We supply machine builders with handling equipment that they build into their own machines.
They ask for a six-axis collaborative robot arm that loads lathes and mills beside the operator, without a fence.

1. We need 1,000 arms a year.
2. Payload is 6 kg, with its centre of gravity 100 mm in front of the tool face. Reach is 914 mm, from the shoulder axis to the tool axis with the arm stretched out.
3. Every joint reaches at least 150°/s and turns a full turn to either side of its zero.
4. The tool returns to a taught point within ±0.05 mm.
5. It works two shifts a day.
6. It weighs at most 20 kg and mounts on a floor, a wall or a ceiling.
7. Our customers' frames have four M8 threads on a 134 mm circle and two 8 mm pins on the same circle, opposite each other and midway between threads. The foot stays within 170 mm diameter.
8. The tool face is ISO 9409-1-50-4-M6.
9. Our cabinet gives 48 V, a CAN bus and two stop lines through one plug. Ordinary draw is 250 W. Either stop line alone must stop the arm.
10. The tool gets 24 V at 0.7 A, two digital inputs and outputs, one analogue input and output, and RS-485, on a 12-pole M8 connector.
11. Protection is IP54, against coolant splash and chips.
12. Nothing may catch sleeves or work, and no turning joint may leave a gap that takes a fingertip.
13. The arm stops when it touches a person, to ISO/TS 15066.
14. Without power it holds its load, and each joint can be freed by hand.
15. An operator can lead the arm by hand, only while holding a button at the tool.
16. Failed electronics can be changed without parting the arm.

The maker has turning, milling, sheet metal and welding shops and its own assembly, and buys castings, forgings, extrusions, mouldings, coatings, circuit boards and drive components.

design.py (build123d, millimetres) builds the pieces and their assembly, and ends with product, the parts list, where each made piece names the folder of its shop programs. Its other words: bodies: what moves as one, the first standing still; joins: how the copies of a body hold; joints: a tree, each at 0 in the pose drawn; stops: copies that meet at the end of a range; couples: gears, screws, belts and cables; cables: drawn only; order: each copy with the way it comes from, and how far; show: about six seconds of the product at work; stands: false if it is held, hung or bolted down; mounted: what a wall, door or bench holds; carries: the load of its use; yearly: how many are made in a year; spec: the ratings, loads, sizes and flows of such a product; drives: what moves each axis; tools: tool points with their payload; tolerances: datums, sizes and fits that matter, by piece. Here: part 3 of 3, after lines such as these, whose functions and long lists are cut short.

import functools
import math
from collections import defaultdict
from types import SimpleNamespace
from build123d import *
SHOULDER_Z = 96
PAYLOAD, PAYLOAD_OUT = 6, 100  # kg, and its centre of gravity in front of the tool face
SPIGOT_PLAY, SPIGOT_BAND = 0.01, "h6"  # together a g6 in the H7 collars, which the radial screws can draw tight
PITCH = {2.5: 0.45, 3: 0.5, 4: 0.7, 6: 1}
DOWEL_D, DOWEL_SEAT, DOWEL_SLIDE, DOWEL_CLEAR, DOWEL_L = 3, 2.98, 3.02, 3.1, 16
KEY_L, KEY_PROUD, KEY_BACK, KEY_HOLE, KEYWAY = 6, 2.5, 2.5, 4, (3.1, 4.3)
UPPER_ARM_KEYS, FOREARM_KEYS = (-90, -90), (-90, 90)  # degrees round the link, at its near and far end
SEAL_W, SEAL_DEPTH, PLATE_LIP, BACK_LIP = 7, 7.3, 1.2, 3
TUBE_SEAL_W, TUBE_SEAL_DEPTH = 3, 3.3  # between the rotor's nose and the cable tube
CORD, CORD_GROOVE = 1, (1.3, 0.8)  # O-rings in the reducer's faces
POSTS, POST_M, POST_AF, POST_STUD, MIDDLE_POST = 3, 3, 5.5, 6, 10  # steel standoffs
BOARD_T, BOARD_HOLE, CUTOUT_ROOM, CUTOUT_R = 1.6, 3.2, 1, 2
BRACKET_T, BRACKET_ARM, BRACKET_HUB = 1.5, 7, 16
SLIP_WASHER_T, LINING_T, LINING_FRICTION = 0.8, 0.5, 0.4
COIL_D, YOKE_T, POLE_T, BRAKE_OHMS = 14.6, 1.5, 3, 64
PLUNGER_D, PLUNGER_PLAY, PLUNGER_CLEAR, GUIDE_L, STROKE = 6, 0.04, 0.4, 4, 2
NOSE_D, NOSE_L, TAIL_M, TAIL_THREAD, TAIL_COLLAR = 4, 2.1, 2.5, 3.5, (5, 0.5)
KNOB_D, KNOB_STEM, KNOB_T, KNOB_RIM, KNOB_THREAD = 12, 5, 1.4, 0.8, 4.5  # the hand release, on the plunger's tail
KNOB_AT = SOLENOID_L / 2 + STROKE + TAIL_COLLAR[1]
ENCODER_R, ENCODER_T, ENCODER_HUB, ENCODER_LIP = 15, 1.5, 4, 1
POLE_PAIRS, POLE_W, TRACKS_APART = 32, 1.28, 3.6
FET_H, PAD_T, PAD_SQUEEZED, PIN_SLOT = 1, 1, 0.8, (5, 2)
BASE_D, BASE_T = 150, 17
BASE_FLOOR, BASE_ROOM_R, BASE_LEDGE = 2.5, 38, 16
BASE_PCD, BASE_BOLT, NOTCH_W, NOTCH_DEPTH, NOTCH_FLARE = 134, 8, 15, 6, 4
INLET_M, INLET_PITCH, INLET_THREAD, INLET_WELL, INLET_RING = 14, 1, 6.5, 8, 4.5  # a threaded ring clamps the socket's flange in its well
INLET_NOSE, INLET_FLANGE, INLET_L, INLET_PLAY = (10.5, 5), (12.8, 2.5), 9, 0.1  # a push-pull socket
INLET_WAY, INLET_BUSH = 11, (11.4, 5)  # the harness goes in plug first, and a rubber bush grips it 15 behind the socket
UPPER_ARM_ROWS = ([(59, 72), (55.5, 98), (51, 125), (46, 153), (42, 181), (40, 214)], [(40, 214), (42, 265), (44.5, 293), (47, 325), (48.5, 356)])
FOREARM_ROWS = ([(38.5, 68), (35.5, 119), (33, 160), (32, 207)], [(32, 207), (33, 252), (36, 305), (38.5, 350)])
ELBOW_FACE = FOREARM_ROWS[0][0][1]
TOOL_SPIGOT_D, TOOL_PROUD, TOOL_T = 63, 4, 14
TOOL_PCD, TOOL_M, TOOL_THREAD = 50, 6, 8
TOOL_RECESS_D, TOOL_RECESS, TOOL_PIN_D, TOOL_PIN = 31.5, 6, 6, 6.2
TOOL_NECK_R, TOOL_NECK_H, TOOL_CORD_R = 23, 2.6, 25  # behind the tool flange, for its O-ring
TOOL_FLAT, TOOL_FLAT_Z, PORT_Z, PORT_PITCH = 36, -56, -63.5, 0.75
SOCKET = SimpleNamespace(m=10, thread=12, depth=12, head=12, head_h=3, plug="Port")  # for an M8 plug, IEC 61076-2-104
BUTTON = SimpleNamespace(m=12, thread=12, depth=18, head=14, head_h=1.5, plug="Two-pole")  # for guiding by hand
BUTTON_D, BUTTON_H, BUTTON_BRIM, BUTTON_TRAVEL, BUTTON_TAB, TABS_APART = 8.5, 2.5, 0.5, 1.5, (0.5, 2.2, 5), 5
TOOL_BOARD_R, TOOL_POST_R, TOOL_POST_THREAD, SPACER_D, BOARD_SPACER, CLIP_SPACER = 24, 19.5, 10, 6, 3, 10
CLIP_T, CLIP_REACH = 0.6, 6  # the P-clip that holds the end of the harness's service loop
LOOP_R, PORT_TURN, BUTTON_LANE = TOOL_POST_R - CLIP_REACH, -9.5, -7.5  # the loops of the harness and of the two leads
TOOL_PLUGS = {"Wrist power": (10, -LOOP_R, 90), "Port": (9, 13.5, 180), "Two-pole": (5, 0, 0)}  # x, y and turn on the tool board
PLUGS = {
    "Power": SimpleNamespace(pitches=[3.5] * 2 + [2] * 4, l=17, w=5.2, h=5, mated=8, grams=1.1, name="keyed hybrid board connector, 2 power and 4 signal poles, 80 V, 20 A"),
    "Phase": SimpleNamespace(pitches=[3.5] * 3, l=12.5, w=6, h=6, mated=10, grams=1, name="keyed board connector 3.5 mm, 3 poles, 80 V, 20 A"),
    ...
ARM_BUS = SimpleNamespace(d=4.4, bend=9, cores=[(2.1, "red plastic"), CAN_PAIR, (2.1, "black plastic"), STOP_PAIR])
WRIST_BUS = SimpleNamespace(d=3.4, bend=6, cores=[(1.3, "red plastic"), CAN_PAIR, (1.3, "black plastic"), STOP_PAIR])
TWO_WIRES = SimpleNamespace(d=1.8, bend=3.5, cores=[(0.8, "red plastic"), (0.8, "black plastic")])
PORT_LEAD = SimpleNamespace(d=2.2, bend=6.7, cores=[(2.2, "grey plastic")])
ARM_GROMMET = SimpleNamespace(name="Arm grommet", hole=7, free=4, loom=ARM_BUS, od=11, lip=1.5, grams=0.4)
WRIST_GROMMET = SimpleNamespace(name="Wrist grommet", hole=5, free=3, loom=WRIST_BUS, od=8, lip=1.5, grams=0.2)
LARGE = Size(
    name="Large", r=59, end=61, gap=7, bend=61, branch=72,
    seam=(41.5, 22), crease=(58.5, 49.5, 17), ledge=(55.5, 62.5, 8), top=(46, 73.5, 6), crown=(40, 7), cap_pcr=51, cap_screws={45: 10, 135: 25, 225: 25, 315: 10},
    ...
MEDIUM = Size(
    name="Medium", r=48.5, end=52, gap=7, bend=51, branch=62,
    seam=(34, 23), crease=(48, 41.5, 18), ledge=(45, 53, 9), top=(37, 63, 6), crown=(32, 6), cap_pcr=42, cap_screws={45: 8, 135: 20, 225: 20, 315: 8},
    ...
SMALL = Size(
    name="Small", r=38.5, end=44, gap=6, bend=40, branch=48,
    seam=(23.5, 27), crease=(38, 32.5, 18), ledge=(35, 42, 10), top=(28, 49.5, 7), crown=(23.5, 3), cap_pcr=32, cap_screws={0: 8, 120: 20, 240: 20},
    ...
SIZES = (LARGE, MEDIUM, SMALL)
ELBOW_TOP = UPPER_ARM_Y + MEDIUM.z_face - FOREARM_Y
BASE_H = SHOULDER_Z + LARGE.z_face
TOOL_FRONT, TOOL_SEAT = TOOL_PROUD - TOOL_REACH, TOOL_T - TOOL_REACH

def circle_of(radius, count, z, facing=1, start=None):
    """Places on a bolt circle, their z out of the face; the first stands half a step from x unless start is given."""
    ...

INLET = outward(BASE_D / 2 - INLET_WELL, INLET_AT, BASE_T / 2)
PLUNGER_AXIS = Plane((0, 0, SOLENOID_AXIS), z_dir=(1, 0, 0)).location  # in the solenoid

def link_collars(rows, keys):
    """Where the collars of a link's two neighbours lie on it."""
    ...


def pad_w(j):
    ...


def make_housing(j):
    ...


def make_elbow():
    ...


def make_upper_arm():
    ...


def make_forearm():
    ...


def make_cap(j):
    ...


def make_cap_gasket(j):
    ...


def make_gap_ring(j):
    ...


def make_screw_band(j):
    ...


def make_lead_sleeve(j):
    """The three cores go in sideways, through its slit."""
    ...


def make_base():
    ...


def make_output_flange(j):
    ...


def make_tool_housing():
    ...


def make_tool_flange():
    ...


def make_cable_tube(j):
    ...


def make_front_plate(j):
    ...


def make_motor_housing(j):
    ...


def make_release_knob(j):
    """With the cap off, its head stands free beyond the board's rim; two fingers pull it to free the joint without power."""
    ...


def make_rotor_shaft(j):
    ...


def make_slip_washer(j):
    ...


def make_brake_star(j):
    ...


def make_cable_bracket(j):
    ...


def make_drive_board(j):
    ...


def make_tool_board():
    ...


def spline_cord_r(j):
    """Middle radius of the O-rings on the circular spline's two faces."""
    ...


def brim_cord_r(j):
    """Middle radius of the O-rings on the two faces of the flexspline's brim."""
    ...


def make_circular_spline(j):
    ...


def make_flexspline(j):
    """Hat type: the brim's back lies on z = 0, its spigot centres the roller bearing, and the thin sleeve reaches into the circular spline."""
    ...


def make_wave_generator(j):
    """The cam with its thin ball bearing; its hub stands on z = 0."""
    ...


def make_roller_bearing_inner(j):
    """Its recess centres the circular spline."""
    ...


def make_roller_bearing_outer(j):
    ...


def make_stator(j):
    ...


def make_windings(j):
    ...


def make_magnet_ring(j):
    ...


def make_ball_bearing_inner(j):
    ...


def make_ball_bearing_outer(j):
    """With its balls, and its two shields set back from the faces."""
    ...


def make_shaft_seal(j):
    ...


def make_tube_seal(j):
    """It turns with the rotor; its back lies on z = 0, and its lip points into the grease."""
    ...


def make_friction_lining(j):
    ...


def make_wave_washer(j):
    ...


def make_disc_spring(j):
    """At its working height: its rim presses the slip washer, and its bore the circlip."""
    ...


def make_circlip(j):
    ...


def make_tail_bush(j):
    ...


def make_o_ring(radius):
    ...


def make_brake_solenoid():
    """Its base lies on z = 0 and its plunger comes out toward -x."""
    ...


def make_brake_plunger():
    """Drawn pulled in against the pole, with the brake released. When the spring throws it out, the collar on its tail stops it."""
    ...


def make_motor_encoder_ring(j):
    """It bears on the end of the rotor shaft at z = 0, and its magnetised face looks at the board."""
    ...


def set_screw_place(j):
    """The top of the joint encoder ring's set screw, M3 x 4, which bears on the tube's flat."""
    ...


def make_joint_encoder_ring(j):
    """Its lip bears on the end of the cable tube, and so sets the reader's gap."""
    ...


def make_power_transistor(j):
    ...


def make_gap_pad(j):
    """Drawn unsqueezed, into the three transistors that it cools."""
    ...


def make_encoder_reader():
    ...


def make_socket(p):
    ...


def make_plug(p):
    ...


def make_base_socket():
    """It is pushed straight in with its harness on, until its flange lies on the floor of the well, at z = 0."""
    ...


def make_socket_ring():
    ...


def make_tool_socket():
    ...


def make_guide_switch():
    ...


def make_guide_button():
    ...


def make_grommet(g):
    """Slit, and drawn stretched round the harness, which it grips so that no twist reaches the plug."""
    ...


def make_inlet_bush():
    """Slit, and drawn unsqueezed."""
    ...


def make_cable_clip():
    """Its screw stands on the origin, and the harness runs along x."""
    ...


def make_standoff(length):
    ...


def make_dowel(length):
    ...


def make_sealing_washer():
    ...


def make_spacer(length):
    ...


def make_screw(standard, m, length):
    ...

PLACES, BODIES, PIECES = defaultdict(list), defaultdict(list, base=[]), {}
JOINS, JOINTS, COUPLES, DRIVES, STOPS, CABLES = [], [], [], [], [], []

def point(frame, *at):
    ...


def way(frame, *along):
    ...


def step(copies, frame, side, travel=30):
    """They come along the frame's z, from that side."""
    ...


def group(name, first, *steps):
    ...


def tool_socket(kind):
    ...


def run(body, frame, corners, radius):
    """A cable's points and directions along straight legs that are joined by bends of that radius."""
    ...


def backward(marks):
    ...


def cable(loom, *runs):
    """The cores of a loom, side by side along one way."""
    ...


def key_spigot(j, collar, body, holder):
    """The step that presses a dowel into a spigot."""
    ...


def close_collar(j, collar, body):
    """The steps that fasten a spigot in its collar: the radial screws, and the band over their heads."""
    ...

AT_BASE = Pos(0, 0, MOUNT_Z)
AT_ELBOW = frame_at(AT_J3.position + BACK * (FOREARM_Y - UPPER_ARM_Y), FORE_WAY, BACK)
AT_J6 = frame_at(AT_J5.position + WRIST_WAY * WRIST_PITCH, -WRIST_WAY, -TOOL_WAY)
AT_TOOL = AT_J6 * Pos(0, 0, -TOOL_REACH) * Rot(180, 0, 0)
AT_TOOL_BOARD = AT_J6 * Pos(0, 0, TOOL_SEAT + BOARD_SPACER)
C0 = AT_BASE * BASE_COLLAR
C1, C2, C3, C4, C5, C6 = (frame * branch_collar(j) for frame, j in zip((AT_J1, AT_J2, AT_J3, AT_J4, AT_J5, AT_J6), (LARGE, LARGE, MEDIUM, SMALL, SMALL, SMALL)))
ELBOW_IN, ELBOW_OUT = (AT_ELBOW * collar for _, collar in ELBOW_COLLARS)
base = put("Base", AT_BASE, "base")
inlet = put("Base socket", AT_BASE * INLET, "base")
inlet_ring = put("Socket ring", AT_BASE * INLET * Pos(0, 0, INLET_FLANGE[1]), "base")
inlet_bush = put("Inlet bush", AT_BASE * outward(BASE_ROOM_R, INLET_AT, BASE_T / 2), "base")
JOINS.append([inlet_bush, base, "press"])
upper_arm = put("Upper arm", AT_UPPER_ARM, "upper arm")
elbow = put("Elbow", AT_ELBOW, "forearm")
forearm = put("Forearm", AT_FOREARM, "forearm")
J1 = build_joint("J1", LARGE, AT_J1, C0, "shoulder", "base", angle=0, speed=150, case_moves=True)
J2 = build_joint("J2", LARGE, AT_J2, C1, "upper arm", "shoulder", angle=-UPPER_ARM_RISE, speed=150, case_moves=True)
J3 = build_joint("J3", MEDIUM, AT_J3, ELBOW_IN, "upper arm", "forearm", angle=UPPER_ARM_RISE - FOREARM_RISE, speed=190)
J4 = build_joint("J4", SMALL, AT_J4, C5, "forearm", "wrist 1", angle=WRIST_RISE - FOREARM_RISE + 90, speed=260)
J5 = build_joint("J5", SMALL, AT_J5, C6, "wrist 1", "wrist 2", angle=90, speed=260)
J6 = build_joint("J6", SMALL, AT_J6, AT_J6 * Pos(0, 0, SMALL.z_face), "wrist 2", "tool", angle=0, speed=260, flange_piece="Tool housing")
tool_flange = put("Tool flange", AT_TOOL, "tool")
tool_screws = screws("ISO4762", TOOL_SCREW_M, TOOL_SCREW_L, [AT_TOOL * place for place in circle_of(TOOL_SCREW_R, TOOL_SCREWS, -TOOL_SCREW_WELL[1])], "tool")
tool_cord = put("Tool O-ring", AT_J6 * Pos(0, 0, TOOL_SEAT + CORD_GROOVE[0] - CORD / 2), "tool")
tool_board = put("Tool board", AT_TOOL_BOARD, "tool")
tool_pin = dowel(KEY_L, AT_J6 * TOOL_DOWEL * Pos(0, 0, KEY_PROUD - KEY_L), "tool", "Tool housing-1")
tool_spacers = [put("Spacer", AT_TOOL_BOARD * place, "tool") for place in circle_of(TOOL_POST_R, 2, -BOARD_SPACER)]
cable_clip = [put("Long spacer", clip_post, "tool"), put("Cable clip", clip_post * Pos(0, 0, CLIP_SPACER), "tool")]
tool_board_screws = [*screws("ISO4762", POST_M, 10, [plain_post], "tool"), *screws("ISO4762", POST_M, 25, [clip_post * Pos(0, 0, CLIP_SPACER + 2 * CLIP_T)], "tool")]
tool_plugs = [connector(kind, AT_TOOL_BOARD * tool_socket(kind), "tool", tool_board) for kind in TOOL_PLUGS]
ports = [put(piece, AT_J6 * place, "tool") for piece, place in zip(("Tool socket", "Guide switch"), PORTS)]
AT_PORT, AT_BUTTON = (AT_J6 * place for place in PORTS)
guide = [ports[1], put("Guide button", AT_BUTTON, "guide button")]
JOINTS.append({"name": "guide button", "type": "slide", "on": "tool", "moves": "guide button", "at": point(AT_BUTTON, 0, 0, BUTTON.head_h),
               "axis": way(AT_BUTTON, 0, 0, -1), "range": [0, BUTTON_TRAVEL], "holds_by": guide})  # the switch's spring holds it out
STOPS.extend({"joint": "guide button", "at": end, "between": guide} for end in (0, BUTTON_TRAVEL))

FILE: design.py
ORDER = [
    *(made for joint in (J1, J2, J3, J4, J5, J6) for made in joint.bench),
    group("upper arm", upper_arm, key_spigot(LARGE, C2, "upper arm", upper_arm), key_spigot(MEDIUM, C3, "upper arm", upper_arm),
          step("@J2", C2, -1), *close_collar(LARGE, C2, "upper arm"), step("@J3", C3, -1), *close_collar(MEDIUM, C3, "upper arm"),
          step("@J1", C1, -1), *close_collar(LARGE, C1, "shoulder")),
    group("tool board", tool_board, *(step(pair, AT_J6, 1) for pair in tool_plugs)),  # its plugs go in last, with the flange held before the housing
    group("tool flange", tool_flange, *(step(copies, AT_J6, 1) for copies in (tool_cord, tool_spacers, "@tool board", *cable_clip, tool_board_screws))),
    group("forearm", forearm, key_spigot(SMALL, ELBOW_OUT, "forearm", forearm), key_spigot(SMALL, C4, "forearm", forearm),
          step(elbow, ELBOW_OUT, -1), *close_collar(SMALL, ELBOW_OUT, "forearm"), step("@J4", C4, -1), *close_collar(SMALL, C4, "forearm")),
    {"put": [base]}, step(inlet, INLET, 1), step(inlet_ring, INLET, 1),
    {"put": [inlet_bush], "path": [way(INLET, 0, 0, -BASE_ROOM_R / 2), [0, 0, 2 * BASE_H]]},
    step("@upper arm", C0, 1), *close_collar(LARGE, C0, "base"),
    step("@forearm", ELBOW_IN, -1), *close_collar(MEDIUM, ELBOW_IN, "forearm"),
    step("@J5", C5, -1), *close_collar(SMALL, C5, "wrist 1"),
    step("@J6", C6, -1), *close_collar(SMALL, C6, "wrist 2"),
    step(ports[0], AT_PORT, 1), step(guide, AT_BUTTON, 1),  # their leads hang free while they are screwed in
    step(tool_pin, AT_TOOL, 1), step("@tool flange", AT_TOOL, 1, 40), step(tool_screws, AT_TOOL, 1),
    *(last for joint in (J1, J2, J3, J4, J5, J6) for last in joint.closing),
]


def tool_plug(kind):
    """Where a lead enters its plug on the tool board, in J6's frame."""
    return (AT_J6.inverse() * AT_TOOL_BOARD * tool_socket(kind) * Pos(0, 0, PLUGS[kind].mated)).position


# ---- The harness: seven sections, each gripped before both its plugs and free to twist between the grips
cable(ARM_BUS, run("base", AT_BASE, [point(INLET, 0, 0, -INLET_L), (0, 0, BASE_T / 2), (0, 0, SHOULDER_Z + LARGE.z_web)], ARM_BUS.bend), backward(J1.through_tube))
cable(ARM_BUS, J1.through_branch, backward(J2.through_tube))
cable(ARM_BUS, J2.through_branch, backward(J3.through_branch))
cable(WRIST_BUS, J3.through_tube, run("forearm", AT_ELBOW, [(0, 0, ELBOW_TOP - MEDIUM.band_w), (0, 0, 0), (ELBOW_FACE, 0, 0)], 40), backward(J4.through_branch))
cable(WRIST_BUS, J4.through_tube, backward(J5.through_branch))
cable(WRIST_BUS, J5.through_tube, backward(J6.through_branch))
# In the tool housing every lead lies in a flat loop, so that the tool flange can be drawn out and unplugged; the harness's loop also takes half of J6's twist.
bus_end, port_end, button_end = (tool_plug(kind) for kind in TOOL_PLUGS)
LOOP_Z = TOOL_SEAT + BOARD_SPACER + BOARD_T + CLIP_SPACER + CLIP_T + WRIST_BUS.d / 2
service_loop = [(x * LOOP_R, y * LOOP_R, LOOP_Z) for x, y in ((0, 0), (1, 0), (1, 1), (-1, 1), (-1, -1))]
cable(WRIST_BUS, J6.through_tube[:-1], run("tool", AT_J6, [(0, 0, SMALL.z_out), *service_loop, (bus_end.X, bus_end.Y, LOOP_Z), bus_end], WRIST_BUS.bend))
cable(PORT_LEAD, run("tool", AT_J6, [(TOOL_FLAT - SOCKET.depth, 0, PORT_Z), (PORT_TURN, 0, PORT_Z), (PORT_TURN, port_end.Y, port_end.Z), port_end], PORT_LEAD.bend))
for side, core in zip((1, -1), TWO_WIRES.cores):  # one wire from each of the switch's tabs
    tab = Vector(BUTTON.depth + BUTTON_TAB[2] - 1 - TOOL_FLAT, -BUTTON_TAB[1] / 2, PORT_Z + side * TABS_APART / 2)
    button_loop = [(tab.X, BUTTON_LANE, PORT_Z), (LOOP_R + 2, BUTTON_LANE, PORT_Z), (LOOP_R + 2, 0, button_end.Z), button_end]
    beside = Vector(0, 0, side * (TWO_WIRES.d - core[0]) / 2)
    cable(SimpleNamespace(d=core[0], cores=[core]), run("tool", AT_J6, [tab, *(beside + at for at in button_loop)], TWO_WIRES.bend))


# ---- Materials and bought parts


def made(piece, material, finish, **more):
    PIECES[piece] = {"folder": piece.lower().replace(" ", "_"), "material": material, "finish": finish, **more}


def bought(piece, name, material, finish, grams, **more):
    PIECES[piece] = {"bought": name, "material": material, "finish": finish, "grams": grams, **more}


def thread(place, d, pitch, length, male=False):
    return {"male": male, "d": d, "pitch": pitch, "from": point(place, 0, 0, 0), "to": point(place, 0, 0, -length)}


# All castings are solution treated and aged (T6) before they are machined, and sanded smooth and primed before they are painted
for piece in ("Upper arm", "Elbow", "Forearm"):
    made(piece, "aluminium A356", "white paint")
for piece in ("Base", "Tool housing"):
    made(piece, "aluminium 6061-T6", "white paint")
made("Tool flange", "aluminium 6061-T6", "aluminium")
made("Tool board", "FR4", "green")
PIECES["Tool O-ring"] = {"bought": f"ORING {2 * TOOL_CORD_R - CORD:g}x{CORD}", "material": "rubber NBR"}
bought("Sealing washer", "self-retaining sealing washer M3, 6 x 0.5, nylon", "PA6", "white plastic", 0.012)
for piece, length in (("Spacer", BOARD_SPACER), ("Long spacer", CLIP_SPACER)):
    bought(piece, f"round spacer M3 x {length}, bore {BOARD_HOLE}, outside {SPACER_D}, nylon", "PA6", "white plastic", round(0.023 * length, 2))
bought("Cable clip", "P-clip for a 3.2 mm bundle, M3 hole, nylon", "PA6", "white plastic", 0.1, flexible=True)
bought("Inlet bush", f"slit rubber strain relief bush for a {INLET_WAY} mm hole and a 4 mm bundle", "rubber", "black rubber", 0.5, flexible=True)

for j in SIZES:
    gear = f"strain wave reducer, high-torque hat component set {j.gear}, 100 to 1, {j.gear_nm} N m at 2000 rpm, largest average torque {j.mean}, peak {j.peak}"
    rollers = f"crossed roller bearing for hat set {j.gear}, {2 * j.case_r} outside, sealed, bolted, with ground pilots"
    motor = f"frameless torque motor {2 * j.stator_r:g} x {j.stack}, bore {2 * j.drum_r:g}, {j.motor_nm} N m, 48 V, {j.wound}"
    made(f"{j.name} housing", "aluminium A356", "white paint")
    made(f"{j.name} cap", "PC-ABS", "white plastic")
    made(f"{j.name} cap gasket", "foam", "#d5d7da plastic")
    made(f"{j.name} gap ring", "rubber NBR", "#c4c7cb plastic")
    made(f"{j.name} screw band", "silicone", "#ebecee plastic")
    made(f"{j.name} output flange", "aluminium 7075-T6", "aluminium")
    made(f"{j.name} cable tube", "stainless steel 304", "stainless steel")
    made(f"{j.name} front plate", "aluminium 6061-T6", "aluminium")
    made(f"{j.name} motor housing", "aluminium 7075-T6", "aluminium")
    made(f"{j.name} release knob", "aluminium 6061-T6", "aluminium", threads=[thread(Rot(180, 0, 0), TAIL_M, PITCH[TAIL_M], min(j.knob_l, KNOB_THREAD))])
    made(f"{j.name} rotor shaft", "alloy steel 42CrMo4", "steel")
    made(f"{j.name} cable bracket", "aluminium 5052-H32", "aluminium")
    made(f"{j.name} drive board", "FR4", "green")
    bought(f"{j.name} circular spline", gear, "cast iron", "grey steel", j.grams["spline"])
    bought(f"{j.name} flexspline", gear, "alloy steel", "bright steel", j.grams["flex"])
    bought(f"{j.name} wave generator", gear, "bearing steel", "bright steel", j.grams["cam"])
    bought(f"{j.name} roller bearing outer", rollers, "bearing steel", "bright steel", j.grams["outer"])
    bought(f"{j.name} roller bearing inner", rollers, "bearing steel", "bright steel", j.grams["inner"],
           threads=[thread(place, j.out[1], PITCH[j.out[1]], 2.25 * j.out[1]) for place in circle_of(j.out_pcr, j.out[0], 0, -1)])
    bought(f"{j.name} stator", motor, "laminated silicon steel", "steel", j.grams["stack"])
    bought(f"{j.name} windings", motor, "copper, potted", "copper", j.grams["windings"])
    bought(f"{j.name} magnet ring", motor, "steel ring with neodymium magnets", "nickel", j.grams["magnets"])
    bought(f"{j.name} disc spring", f"disc spring for slip hubs, {j.disc.od} x {j.disc.bore} x {j.disc_t}, flat curve, {j.disc_free} high free, {j.disc_newtons} N at {j.disc.high}", "spring steel", "blackened spring steel",
           round(0.00617 * (j.disc.od**2 - j.disc.bore**2) * j.disc_t, 1), flexible=True)
    if j.cooled:
        bought(f"{j.name} power transistor", f"power MOSFET {j.fet.part}, 100 V, {j.fet.milliohms} milliohm", "epoxy", "black plastic", j.fet.grams)
        bought(f"{j.name} gap pad", f"thermal gap pad {j.fet.l} x {pad_w(j):g} x {PAD_T}, 6 W/(m K), self-adhesive", "silicone", "#8fa3b8 plastic", round(0.003 * j.fet.l * pad_w(j) * PAD_T, 2))
    for where, radius in (("brim", brim_cord_r(j)), ("spline", spline_cord_r(j))):
        PIECES[f"{j.name} {where} O-ring"] = {"bought": f"ORING {2 * radius - CORD:g}x{CORD}", "material": "rubber NBR"}

for j, grams in ((LARGE, dict(seal=11.8, lip=1.3, wave=0.9, clip=1.9, bush=10.5, motor=7, joint=14, lining=0.4)), (SMALL, dict(seal=7.4, lip=0.5, wave=0.4, clip=0.8, bush=3.6, motor=7, joint=13, lining=0.16))):
    made(f"{j.kit} brake star", "spring steel", "blackened steel")
    made(f"{j.kit} slip washer", "stainless spring steel 301", "stainless steel")
    made(f"{j.kit} lead sleeve", "silicone", "black rubber")
    for ring in ("inner", "outer"):
        PIECES[f"{j.kit} ball bearing {ring}"] = {"bought": f"BEARING {j.ball}"}
    bought(f"{j.kit} shaft seal", f"rotary shaft seal {2 * j.shaft_r:g} x {2 * j.seal_r} x {SEAL_W}, type A, nbr", "rubber", "black rubber", grams["seal"])
    bought(f"{j.kit} wave washer", f"wave spring washer for bearing {j.ball}, {j.wave.od} x {j.wave.bore} x {j.wave.t}, {j.wave.newtons} N", "spring steel", "bright steel", grams["wave"], flexible=True)
    bought(f"{j.kit} circlip", f"shaft circlip DIN 471 {2 * j.shaft_r:g} x {j.clip.t}, groove {j.clip.groove} x {j.clip.t + 0.1:g}", "spring steel", "blackened spring steel", grams["clip"], flexible=True)
    bought(f"{j.kit} tube seal", f"rotary shaft seal {2 * j.tube_r:g} x {2 * j.tube_seal_r:g} x {TUBE_SEAL_W}, type G, nbr", "rubber", "black rubber", grams["lip"])
    bought(f"{j.kit} tail bush", f"oil-filled sintered bronze bush {2 * j.tube_r:g} x {2 * j.bush_r:g} x {j.bush_l}", "sintered bronze", "bronze", grams["bush"])
    bought(f"{j.kit} friction lining", f"friction lining for slip hubs, {2 * j.lining[1]:g} x {2 * j.lining[0]:g} x {LINING_T}, dry, friction {LINING_FRICTION} within 10 %", "phenolic laminate", "#5a4a3a plastic", grams["lining"])
    disc = f"nonius, {POLE_PAIRS} pole pairs of {POLE_W}, axial, {2 * ENCODER_R} outside"
    bought(f"{j.kit} motor encoder ring", f"magnetic encoder ring, {disc}, bore {2 * j.shaft_r:g}, absolute 17 bit", "steel with ferrite rubber", "dark grey plastic", grams["motor"])
    bought(f"{j.kit} joint encoder ring", f"magnetic encoder ring with hub, {disc}, bore {2 * j.tube_r:g}, absolute 19 bit", "steel with ferrite rubber", "dark grey plastic", grams["joint"],
           threads=[thread(set_screw_place(j), 3, PITCH[3], 4)])
    bought(j.grommet.name, f"slit rubber grommet for a {j.grommet.hole} mm hole, {j.grommet.hole} x {j.grommet.free}, {BRACKET_T} mm panel", "rubber", "black rubber", j.grommet.grams, flexible=True)

for kind, p in PLUGS.items():
    bought(f"{kind} socket", p.name, "PA6 with brass contacts", "#f0e8d0 plastic", p.grams)
    bought(f"{kind} plug", p.name, "PA6 with brass contacts", "#f0e8d0 plastic", p.grams)
for length in sorted({MIDDLE_POST, *(length for j in SIZES for length in j.cap_screws.values())}):
    bought(f"Standoff M3x{length}", f"male-female hexagon standoff M3 x {length} + {POST_STUD}, {POST_AF} across flats, steel", "free-cutting steel", "zinc steel", round(0.206 * length, 2),
           threads=[thread(Location(), POST_M, PITCH[POST_M], POST_STUD, male=True), thread(Pos(0, 0, length), POST_M, PITCH[POST_M], POST_STUD)])
# With the gap open the coil pulls 4.1 N cold, and 2.4 N hot on 45 V; the motor first backs the star off the plunger. The spring throws plunger and knob out in 3 ms.
SOLENOID = f"pull solenoid 48 V, {BRAKE_OHMS} ohm, 1.4 W held, 0.75 A for 50 ms to pull in, with spring-out locking plunger and threaded tail, stroke {STROKE}, spring 1.4 to 1.8 N"
bought("Brake solenoid", SOLENOID, "zinc steel with copper coil", "zinc steel", 17)
bought("Brake plunger", SOLENOID, "case-hardened steel", "steel", 2.6, threads=[thread(PLUNGER_AXIS * Pos(0, 0, KNOB_AT + TAIL_THREAD), TAIL_M, PITCH[TAIL_M], TAIL_THREAD, male=True)])
bought("Encoder reader", "magnetic off-axis encoder chip, nonius, DFN16 5 x 5, 5 V", "epoxy", "black plastic", 0.07)
bought("Base socket", "circular push-pull socket with flange and keyed barrel, sealed, 2 power and 4 signal poles, 63 V, 10 A, 20 A for 5 s", "nickel-plated brass", "nickel", 8)
bought("Socket ring", f"slotted retaining ring, outside thread M{INLET_M} x {INLET_PITCH}", "nickel-plated brass", "nickel", 2.2, threads=[thread(Pos(0, 0, INLET_RING), INLET_M, INLET_PITCH, INLET_RING, male=True)])
bought("Tool socket", "circular connector M8 A, 12 pins, panel, front mount, sealed, 30 V, 1 A", "nickel-plated brass", "nickel", 6.3, threads=[thread(Location(), SOCKET.m, PORT_PITCH, SOCKET.thread, male=True)])
SWITCH = "panel push button 12 mm, momentary, flush, normally open gold contact, sealed, 24 V, 2 A"
bought("Guide switch", SWITCH, "stainless steel", "stainless steel", 5, threads=[thread(Location(), BUTTON.m, PORT_PITCH, BUTTON.thread, male=True)])
bought("Guide button", SWITCH, "stainless steel", "stainless steel", 0.8)


def spigot_size(j, collar):
    return {"at": point(collar, SPIGOT_PLAY / 2 - j.collar_r, 0, -j.spigot_l / 2), "size": SPIGOT_BAND}


TOLERANCES = {
    **{f"{j.name} output flange": {"features": [spigot_size(j, Pos(0, 0, j.z_face))]} for j in SIZES},
    "Upper arm": {"features": [spigot_size(j, collar) for j, collar in zip((LARGE, MEDIUM), link_collars(UPPER_ARM_ROWS, UPPER_ARM_KEYS))]},
    "Forearm": {"features": [spigot_size(SMALL, collar) for collar in link_collars(FOREARM_ROWS, FOREARM_KEYS)]},
    "Tool flange": {"features": [  # spigot, recess and pin hole of ISO 9409-1
        {"at": [TOOL_SPIGOT_D / 2, 0, -TOOL_PROUD / 2], "size": "h8"},
        {"at": [TOOL_RECESS_D / 2, 0, -TOOL_RECESS / 2], "size": "H7"},
        {"at": [TOOL_PCD / 2, 0, -TOOL_PIN / 2], "size": "H7"}]},
}


def copies(piece, shape):
    return [place * shape for place in PLACES[piece]]


if __name__ == "__main__":
    assembly = Compound(children=[
        *copies("Base", make_base()),  # Base
        *copies("Upper arm", make_upper_arm()),  # Upper arm
        *copies("Elbow", make_elbow()),  # Elbow
        *copies("Forearm", make_forearm()),  # Forearm
        *copies("Tool housing", make_tool_housing()),  # Tool housing
        *copies("Tool flange", make_tool_flange()),  # Tool flange
        *copies("Tool board", make_tool_board()),  # Tool board
        *copies("Large housing", make_housing(LARGE)),  # Large housing
        *copies("Medium housing", make_housing(MEDIUM)),  # Medium housing
        *copies("Small housing", make_housing(SMALL)),  # Small housing
        *copies("Large cap", make_cap(LARGE)),  # Large cap
        *copies("Medium cap", make_cap(MEDIUM)),  # Medium cap
        *copies("Small cap", make_cap(SMALL)),  # Small cap
        *copies("Large cap gasket", make_cap_gasket(LARGE)),  # Large cap gasket
        *copies("Medium cap gasket", make_cap_gasket(MEDIUM)),  # Medium cap gasket
        *copies("Small cap gasket", make_cap_gasket(SMALL)),  # Small cap gasket
        *copies("Large gap ring", make_gap_ring(LARGE)),  # Large gap ring
        *copies("Medium gap ring", make_gap_ring(MEDIUM)),  # Medium gap ring
        *copies("Small gap ring", make_gap_ring(SMALL)),  # Small gap ring
        *copies("Large screw band", make_screw_band(LARGE)),  # Large screw band
        *copies("Medium screw band", make_screw_band(MEDIUM)),  # Medium screw band
        *copies("Small screw band", make_screw_band(SMALL)),  # Small screw band
        *copies("Large output flange", make_output_flange(LARGE)),  # Large output flange
        *copies("Medium output flange", make_output_flange(MEDIUM)),  # Medium output flange
        *copies("Small output flange", make_output_flange(SMALL)),  # Small output flange
        *copies("Large cable tube", make_cable_tube(LARGE)),  # Large cable tube
        *copies("Medium cable tube", make_cable_tube(MEDIUM)),  # Medium cable tube
        *copies("Small cable tube", make_cable_tube(SMALL)),  # Small cable tube
        *copies("Large front plate", make_front_plate(LARGE)),  # Large front plate
        *copies("Medium front plate", make_front_plate(MEDIUM)),  # Medium front plate
        *copies("Small front plate", make_front_plate(SMALL)),  # Small front plate
        *copies("Large motor housing", make_motor_housing(LARGE)),  # Large motor housing
        *copies("Medium motor housing", make_motor_housing(MEDIUM)),  # Medium motor housing
        *copies("Small motor housing", make_motor_housing(SMALL)),  # Small motor housing
        *copies("Large rotor shaft", make_rotor_shaft(LARGE)),  # Large rotor shaft
        *copies("Medium rotor shaft", make_rotor_shaft(MEDIUM)),  # Medium rotor shaft
        *copies("Small rotor shaft", make_rotor_shaft(SMALL)),  # Small rotor shaft
        *copies("Large release knob", make_release_knob(LARGE)),  # Large release knob
        *copies("Medium release knob", make_release_knob(MEDIUM)),  # Medium release knob
        *copies("Small release knob", make_release_knob(SMALL)),  # Small release knob
        *copies("Large cable bracket", make_cable_bracket(LARGE)),  # Large cable bracket
        *copies("Medium cable bracket", make_cable_bracket(MEDIUM)),  # Medium cable bracket
        *copies("Small cable bracket", make_cable_bracket(SMALL)),  # Small cable bracket
        *copies("Large drive board", make_drive_board(LARGE)),  # Large drive board
        *copies("Medium drive board", make_drive_board(MEDIUM)),  # Medium drive board
        *copies("Small drive board", make_drive_board(SMALL)),  # Small drive board
        *copies("Large circular spline", make_circular_spline(LARGE)),  # Large circular spline
        *copies("Medium circular spline", make_circular_spline(MEDIUM)),  # Medium circular spline
        *copies("Small circular spline", make_circular_spline(SMALL)),  # Small circular spline
        *copies("Large flexspline", make_flexspline(LARGE)),  # Large flexspline
        *copies("Medium flexspline", make_flexspline(MEDIUM)),  # Medium flexspline
        *copies("Small flexspline", make_flexspline(SMALL)),  # Small flexspline
        *copies("Large wave generator", make_wave_generator(LARGE)),  # Large wave generator
        *copies("Medium wave generator", make_wave_generator(MEDIUM)),  # Medium wave generator
        *copies("Small wave generator", make_wave_generator(SMALL)),  # Small wave generator
        *copies("Large roller bearing outer", make_roller_bearing_outer(LARGE)),  # Large roller bearing outer
        *copies("Medium roller bearing outer", make_roller_bearing_outer(MEDIUM)),  # Medium roller bearing outer
        *copies("Small roller bearing outer", make_roller_bearing_outer(SMALL)),  # Small roller bearing outer
        *copies("Large roller bearing inner", make_roller_bearing_inner(LARGE)),  # Large roller bearing inner
        *copies("Medium roller bearing inner", make_roller_bearing_inner(MEDIUM)),  # Medium roller bearing inner
        *copies("Small roller bearing inner", make_roller_bearing_inner(SMALL)),  # Small roller bearing inner
        *copies("Large stator", make_stator(LARGE)),  # Large stator
        *copies("Medium stator", make_stator(MEDIUM)),  # Medium stator
        *copies("Small stator", make_stator(SMALL)),  # Small stator
        *copies("Large windings", make_windings(LARGE)),  # Large windings
        *copies("Medium windings", make_windings(MEDIUM)),  # Medium windings
        *copies("Small windings", make_windings(SMALL)),  # Small windings
        *copies("Large magnet ring", make_magnet_ring(LARGE)),  # Large magnet ring
        *copies("Medium magnet ring", make_magnet_ring(MEDIUM)),  # Medium magnet ring
        *copies("Small magnet ring", make_magnet_ring(SMALL)),  # Small magnet ring
        *copies("Large brim O-ring", make_o_ring(brim_cord_r(LARGE))),  # Large brim O-ring
        *copies("Medium brim O-ring", make_o_ring(brim_cord_r(MEDIUM))),  # Medium brim O-ring
        *copies("Small brim O-ring", make_o_ring(brim_cord_r(SMALL))),  # Small brim O-ring
        *copies("Large spline O-ring", make_o_ring(spline_cord_r(LARGE))),  # Large spline O-ring
        *copies("Medium spline O-ring", make_o_ring(spline_cord_r(MEDIUM))),  # Medium spline O-ring
        *copies("Small spline O-ring", make_o_ring(spline_cord_r(SMALL))),  # Small spline O-ring
        *copies("Arm brake star", make_brake_star(LARGE)),  # Arm brake star
        *copies("Wrist brake star", make_brake_star(SMALL)),  # Wrist brake star
        *copies("Arm ball bearing inner", make_ball_bearing_inner(LARGE)),  # Arm ball bearing inner
        *copies("Wrist ball bearing inner", make_ball_bearing_inner(SMALL)),  # Wrist ball bearing inner
        *copies("Arm ball bearing outer", make_ball_bearing_outer(LARGE)),  # Arm ball bearing outer
        *copies("Wrist ball bearing outer", make_ball_bearing_outer(SMALL)),  # Wrist ball bearing outer
        *copies("Arm shaft seal", make_shaft_seal(LARGE)),  # Arm shaft seal
        *copies("Wrist shaft seal", make_shaft_seal(SMALL)),  # Wrist shaft seal
        *copies("Arm tube seal", make_tube_seal(LARGE)),  # Arm tube seal
        *copies("Wrist tube seal", make_tube_seal(SMALL)),  # Wrist tube seal
        *copies("Arm wave washer", make_wave_washer(LARGE)),  # Arm wave washer
        *copies("Wrist wave washer", make_wave_washer(SMALL)),  # Wrist wave washer
        *copies("Arm circlip", make_circlip(LARGE)),  # Arm circlip
        *copies("Wrist circlip", make_circlip(SMALL)),  # Wrist circlip
        *copies("Arm tail bush", make_tail_bush(LARGE)),  # Arm tail bush
        *copies("Wrist tail bush", make_tail_bush(SMALL)),  # Wrist tail bush
        *copies("Arm motor encoder ring", make_motor_encoder_ring(LARGE)),  # Arm motor encoder ring
        *copies("Wrist motor encoder ring", make_motor_encoder_ring(SMALL)),  # Wrist motor encoder ring
        *copies("Arm joint encoder ring", make_joint_encoder_ring(LARGE)),  # Arm joint encoder ring
        *copies("Wrist joint encoder ring", make_joint_encoder_ring(SMALL)),  # Wrist joint encoder ring
        *copies("Arm grommet", make_grommet(ARM_GROMMET)),  # Arm grommet
        *copies("Wrist grommet", make_grommet(WRIST_GROMMET)),  # Wrist grommet
        *copies("Arm lead sleeve", make_lead_sleeve(LARGE)),  # Arm lead sleeve
        *copies("Wrist lead sleeve", make_lead_sleeve(SMALL)),  # Wrist lead sleeve
        *copies("Arm slip washer", make_slip_washer(LARGE)),  # Arm slip washer
        *copies("Wrist slip washer", make_slip_washer(SMALL)),  # Wrist slip washer
        *copies("Arm friction lining", make_friction_lining(LARGE)),  # Arm friction lining
        *copies("Wrist friction lining", make_friction_lining(SMALL)),  # Wrist friction lining
        *copies("Large disc spring", make_disc_spring(LARGE)),  # Large disc spring
        *copies("Medium disc spring", make_disc_spring(MEDIUM)),  # Medium disc spring
        *copies("Small disc spring", make_disc_spring(SMALL)),  # Small disc spring
        *copies("Sealing washer", make_sealing_washer()),  # Sealing washer
        *copies("Tool O-ring", make_o_ring(TOOL_CORD_R)),  # Tool O-ring
        *copies("Brake solenoid", make_brake_solenoid()),  # Brake solenoid
        *copies("Brake plunger", make_brake_plunger()),  # Brake plunger
        *copies("Encoder reader", make_encoder_reader()),  # Encoder reader
        *copies("Large power transistor", make_power_transistor(LARGE)),  # Large power transistor
        *copies("Medium power transistor", make_power_transistor(MEDIUM)),  # Medium power transistor
        *copies("Large gap pad", make_gap_pad(LARGE)),  # Large gap pad
        *copies("Medium gap pad", make_gap_pad(MEDIUM)),  # Medium gap pad
        *copies("Guide switch", make_guide_switch()),  # Guide switch
        *copies("Guide button", make_guide_button()),  # Guide button
        *copies("Spacer", make_spacer(BOARD_SPACER)),  # Spacer
        *copies("Long spacer", make_spacer(CLIP_SPACER)),  # Long spacer
        *copies("Cable clip", make_cable_clip()),  # Cable clip
        *copies("Inlet bush", make_inlet_bush()),  # Inlet bush
        *copies("Base socket", make_base_socket()),  # Base socket
        *copies("Socket ring", make_socket_ring()),  # Socket ring
        *copies("Tool socket", make_tool_socket()),  # Tool socket
        *copies("Power socket", make_socket(PLUGS["Power"])),  # Power socket
        *copies("Power plug", make_plug(PLUGS["Power"])),  # Power plug
        *copies("Phase socket", make_socket(PLUGS["Phase"])),  # Phase socket
        *copies("Phase plug", make_plug(PLUGS["Phase"])),  # Phase plug
        *copies("Wrist power socket", make_socket(PLUGS["Wrist power"])),  # Wrist power socket
        *copies("Wrist power plug", make_plug(PLUGS["Wrist power"])),  # Wrist power plug
        *copies("Wrist phase socket", make_socket(PLUGS["Wrist phase"])),  # Wrist phase socket
        *copies("Wrist phase plug", make_plug(PLUGS["Wrist phase"])),  # Wrist phase plug
        *copies("Two-pole socket", make_socket(PLUGS["Two-pole"])),  # Two-pole socket
        *copies("Two-pole plug", make_plug(PLUGS["Two-pole"])),  # Two-pole plug
        *copies("Port socket", make_socket(PLUGS["Port"])),  # Port socket
        *copies("Port plug", make_plug(PLUGS["Port"])),  # Port plug
        *copies("Standoff M3x8", make_standoff(8)),  # Standoff M3x8
        *copies("Standoff M3x10", make_standoff(10)),  # Standoff M3x10
        *copies("Standoff M3x20", make_standoff(20)),  # Standoff M3x20
        *copies("Standoff M3x25", make_standoff(25)),  # Standoff M3x25
        *copies("Dowel 3x6", make_dowel(KEY_L)),  # Dowel 3x6
        *copies("Dowel 3x16", make_dowel(DOWEL_L)),  # Dowel 3x16
        *copies("Cap screw M2.5x8", make_screw("ISO4762", 2.5, 8)),  # Cap screw M2.5x8
        *copies("Cap screw M2.5x16", make_screw("ISO4762", 2.5, 16)),  # Cap screw M2.5x16
        *copies("Cap screw M3x10", make_screw("ISO4762", 3, 10)),  # Cap screw M3x10
        *copies("Cap screw M3x16", make_screw("ISO4762", 3, 16)),  # Cap screw M3x16
        *copies("Cap screw M3x20", make_screw("ISO4762", 3, 20)),  # Cap screw M3x20
        *copies("Cap screw M3x25", make_screw("ISO4762", 3, 25)),  # Cap screw M3x25
        *copies("Cap screw M3x30", make_screw("ISO4762", 3, 30)),  # Cap screw M3x30
        *copies("Cap screw M3x35", make_screw("ISO4762", 3, 35)),  # Cap screw M3x35
        *copies("Cap screw M4x25", make_screw("ISO4762", 4, 25)),  # Cap screw M4x25
        *copies("Cap screw M4x40", make_screw("ISO4762", 4, 40)),  # Cap screw M4x40
        *copies("Countersunk screw M3x10", make_screw("ISO10642", 3, 10)),  # Countersunk screw M3x10
        *copies("Countersunk screw M4x12", make_screw("ISO10642", 4, 12)),  # Countersunk screw M4x12
        *copies("Countersunk screw M4x14", make_screw("ISO10642", 4, 14)),  # Countersunk screw M4x14
        *copies("Button screw M3x6", make_screw("ISO7380", 3, 6)),  # Button screw M3x6
        *copies("Set screw M3x4", make_screw("ISO4026", 3, 4)),  # Set screw M3x4
    ])

product = {
    "name": "Six-axis collaborative robot arm, 6 kg, 914 mm",
    "yearly": 1000,
    "pieces": PIECES,
    "bodies": dict(BODIES),
    "joins": JOINS,
    "tolerances": TOLERANCES,
    "joints": JOINTS,
    "stops": STOPS,
    "couples": COUPLES,
    "drives": DRIVES,
    "tools": [{"on": tool_flange, "at": point(AT_TOOL, 0, 0, 0), "payload_kg": PAYLOAD}],
    # Rails, all of extra-low voltage, so the arm has no earth wire
    #   48 V, 5 A usual, 16 A peak: from the cabinet to the base socket, then board to board; 1.5 mm2 as far as J3.
    #     The cabinet's braking chopper and its capacitors lie on the arm's side of its fuse and contactors, so they take what the motors give back with those open too.
    #   48 V, 6 A peak: behind a 7 A fuse on J3's board, 0.5 mm2 to the wrist and the tool.
    #   12 V, 0.5 A: step-down converter on each drive board. It reaches the gate drivers only through the board's two stop switches, in series.
    #   5 V, 0.15 A: step-down converter from the 12 V, for the encoders; 3.3 V (controller, CAN) is dropped from the 5 V, with 0.09 W of loss.
    #   24 V, 1 A: step-down converter on the tool board; the tool socket gets it through a switch that limits it to 0.9 A and folds back in a short.
    # Loads and inputs
    #   Motors: the bridge of their own drive board, by three cores. J1, J2 14 A rated and 20 A peak; J3 8 and 14 A; J4 to J6 2.5 and 6.5 A.
    #     At rated current the transistors of J1 and J2 lose 4.7 W and those of J3 3.8 W, which go through gap pads into a rib of the motor housing; a thermistor watches each bridge.
    #   Brakes: 48 V behind a 1 A fuse on their own drive board, by two wires; 0.75 A for 50 ms to pull in, one joint after the other, and then pulsed at 20 % (1.4 W).
    #     The coil's return runs through three transistors in series: one for each stop line, and the controller's.
    #   Motor and joint encoders: readers soldered to the two sides of the drive board, on its SPI.
    #   Guide button: the tool board, by two wires. Its contact is shut for as long as it is held, and the arm can be guided only for so long.
    #   Tool socket: the tool board, by ten cores: 24 V, two inputs, two protected outputs, RS-485, an analogue input and an analogue output.
    #   Stop button: in the cabinet. It opens the contactors, and the two stop lines (48 V, 2 mA a board) that run in the harness to every drive board.
    #     Either line alone opens its stop switches: the bridge loses its gate drive and the plunger springs into its star, whatever the 48 V and the software do.
    "cables": CABLES,
    "order": ORDER,
    "show": [
        {"move": {"J2": -15, "J3": -20, "J4": -5}, "seconds": 1},
        {"move": {"J1": -40, "J2": 5, "J3": -25, "J4": 10, "J6": -90}, "seconds": 1.2},
        {"move": {"J1": -40, "J2": -20, "J3": -35, "J4": -25, "J6": -90}, "seconds": 0.9},
        {"move": {"J1": 60, "J2": -5, "J3": -60, "J4": 55, "J5": 60, "J6": 270}, "seconds": 2},
        {"move": {"J1": 0, "J2": 0, "J3": 0, "J4": 0, "J5": 0, "J6": 0}, "seconds": 1.8},
    ],
    "carries": [{"on": [tool_flange], "newtons": round(9.81 * PAYLOAD)}],
    "stands": False,
    "mounted": [base],
    "spec": {"grams": 17500, "volts": 48, "watts": 250, "ip": 54, "mates": [[tool_flange, f"PCD {TOOL_PCD}"], [base, f"PCD {BASE_PCD}"]],
             "loads": [{"on": tool_flange, "newtons": round(9.81 * PAYLOAD), "way": [0, 0, -1], "at": point(AT_TOOL, 0, 0, PAYLOAD_OUT)}]},
}
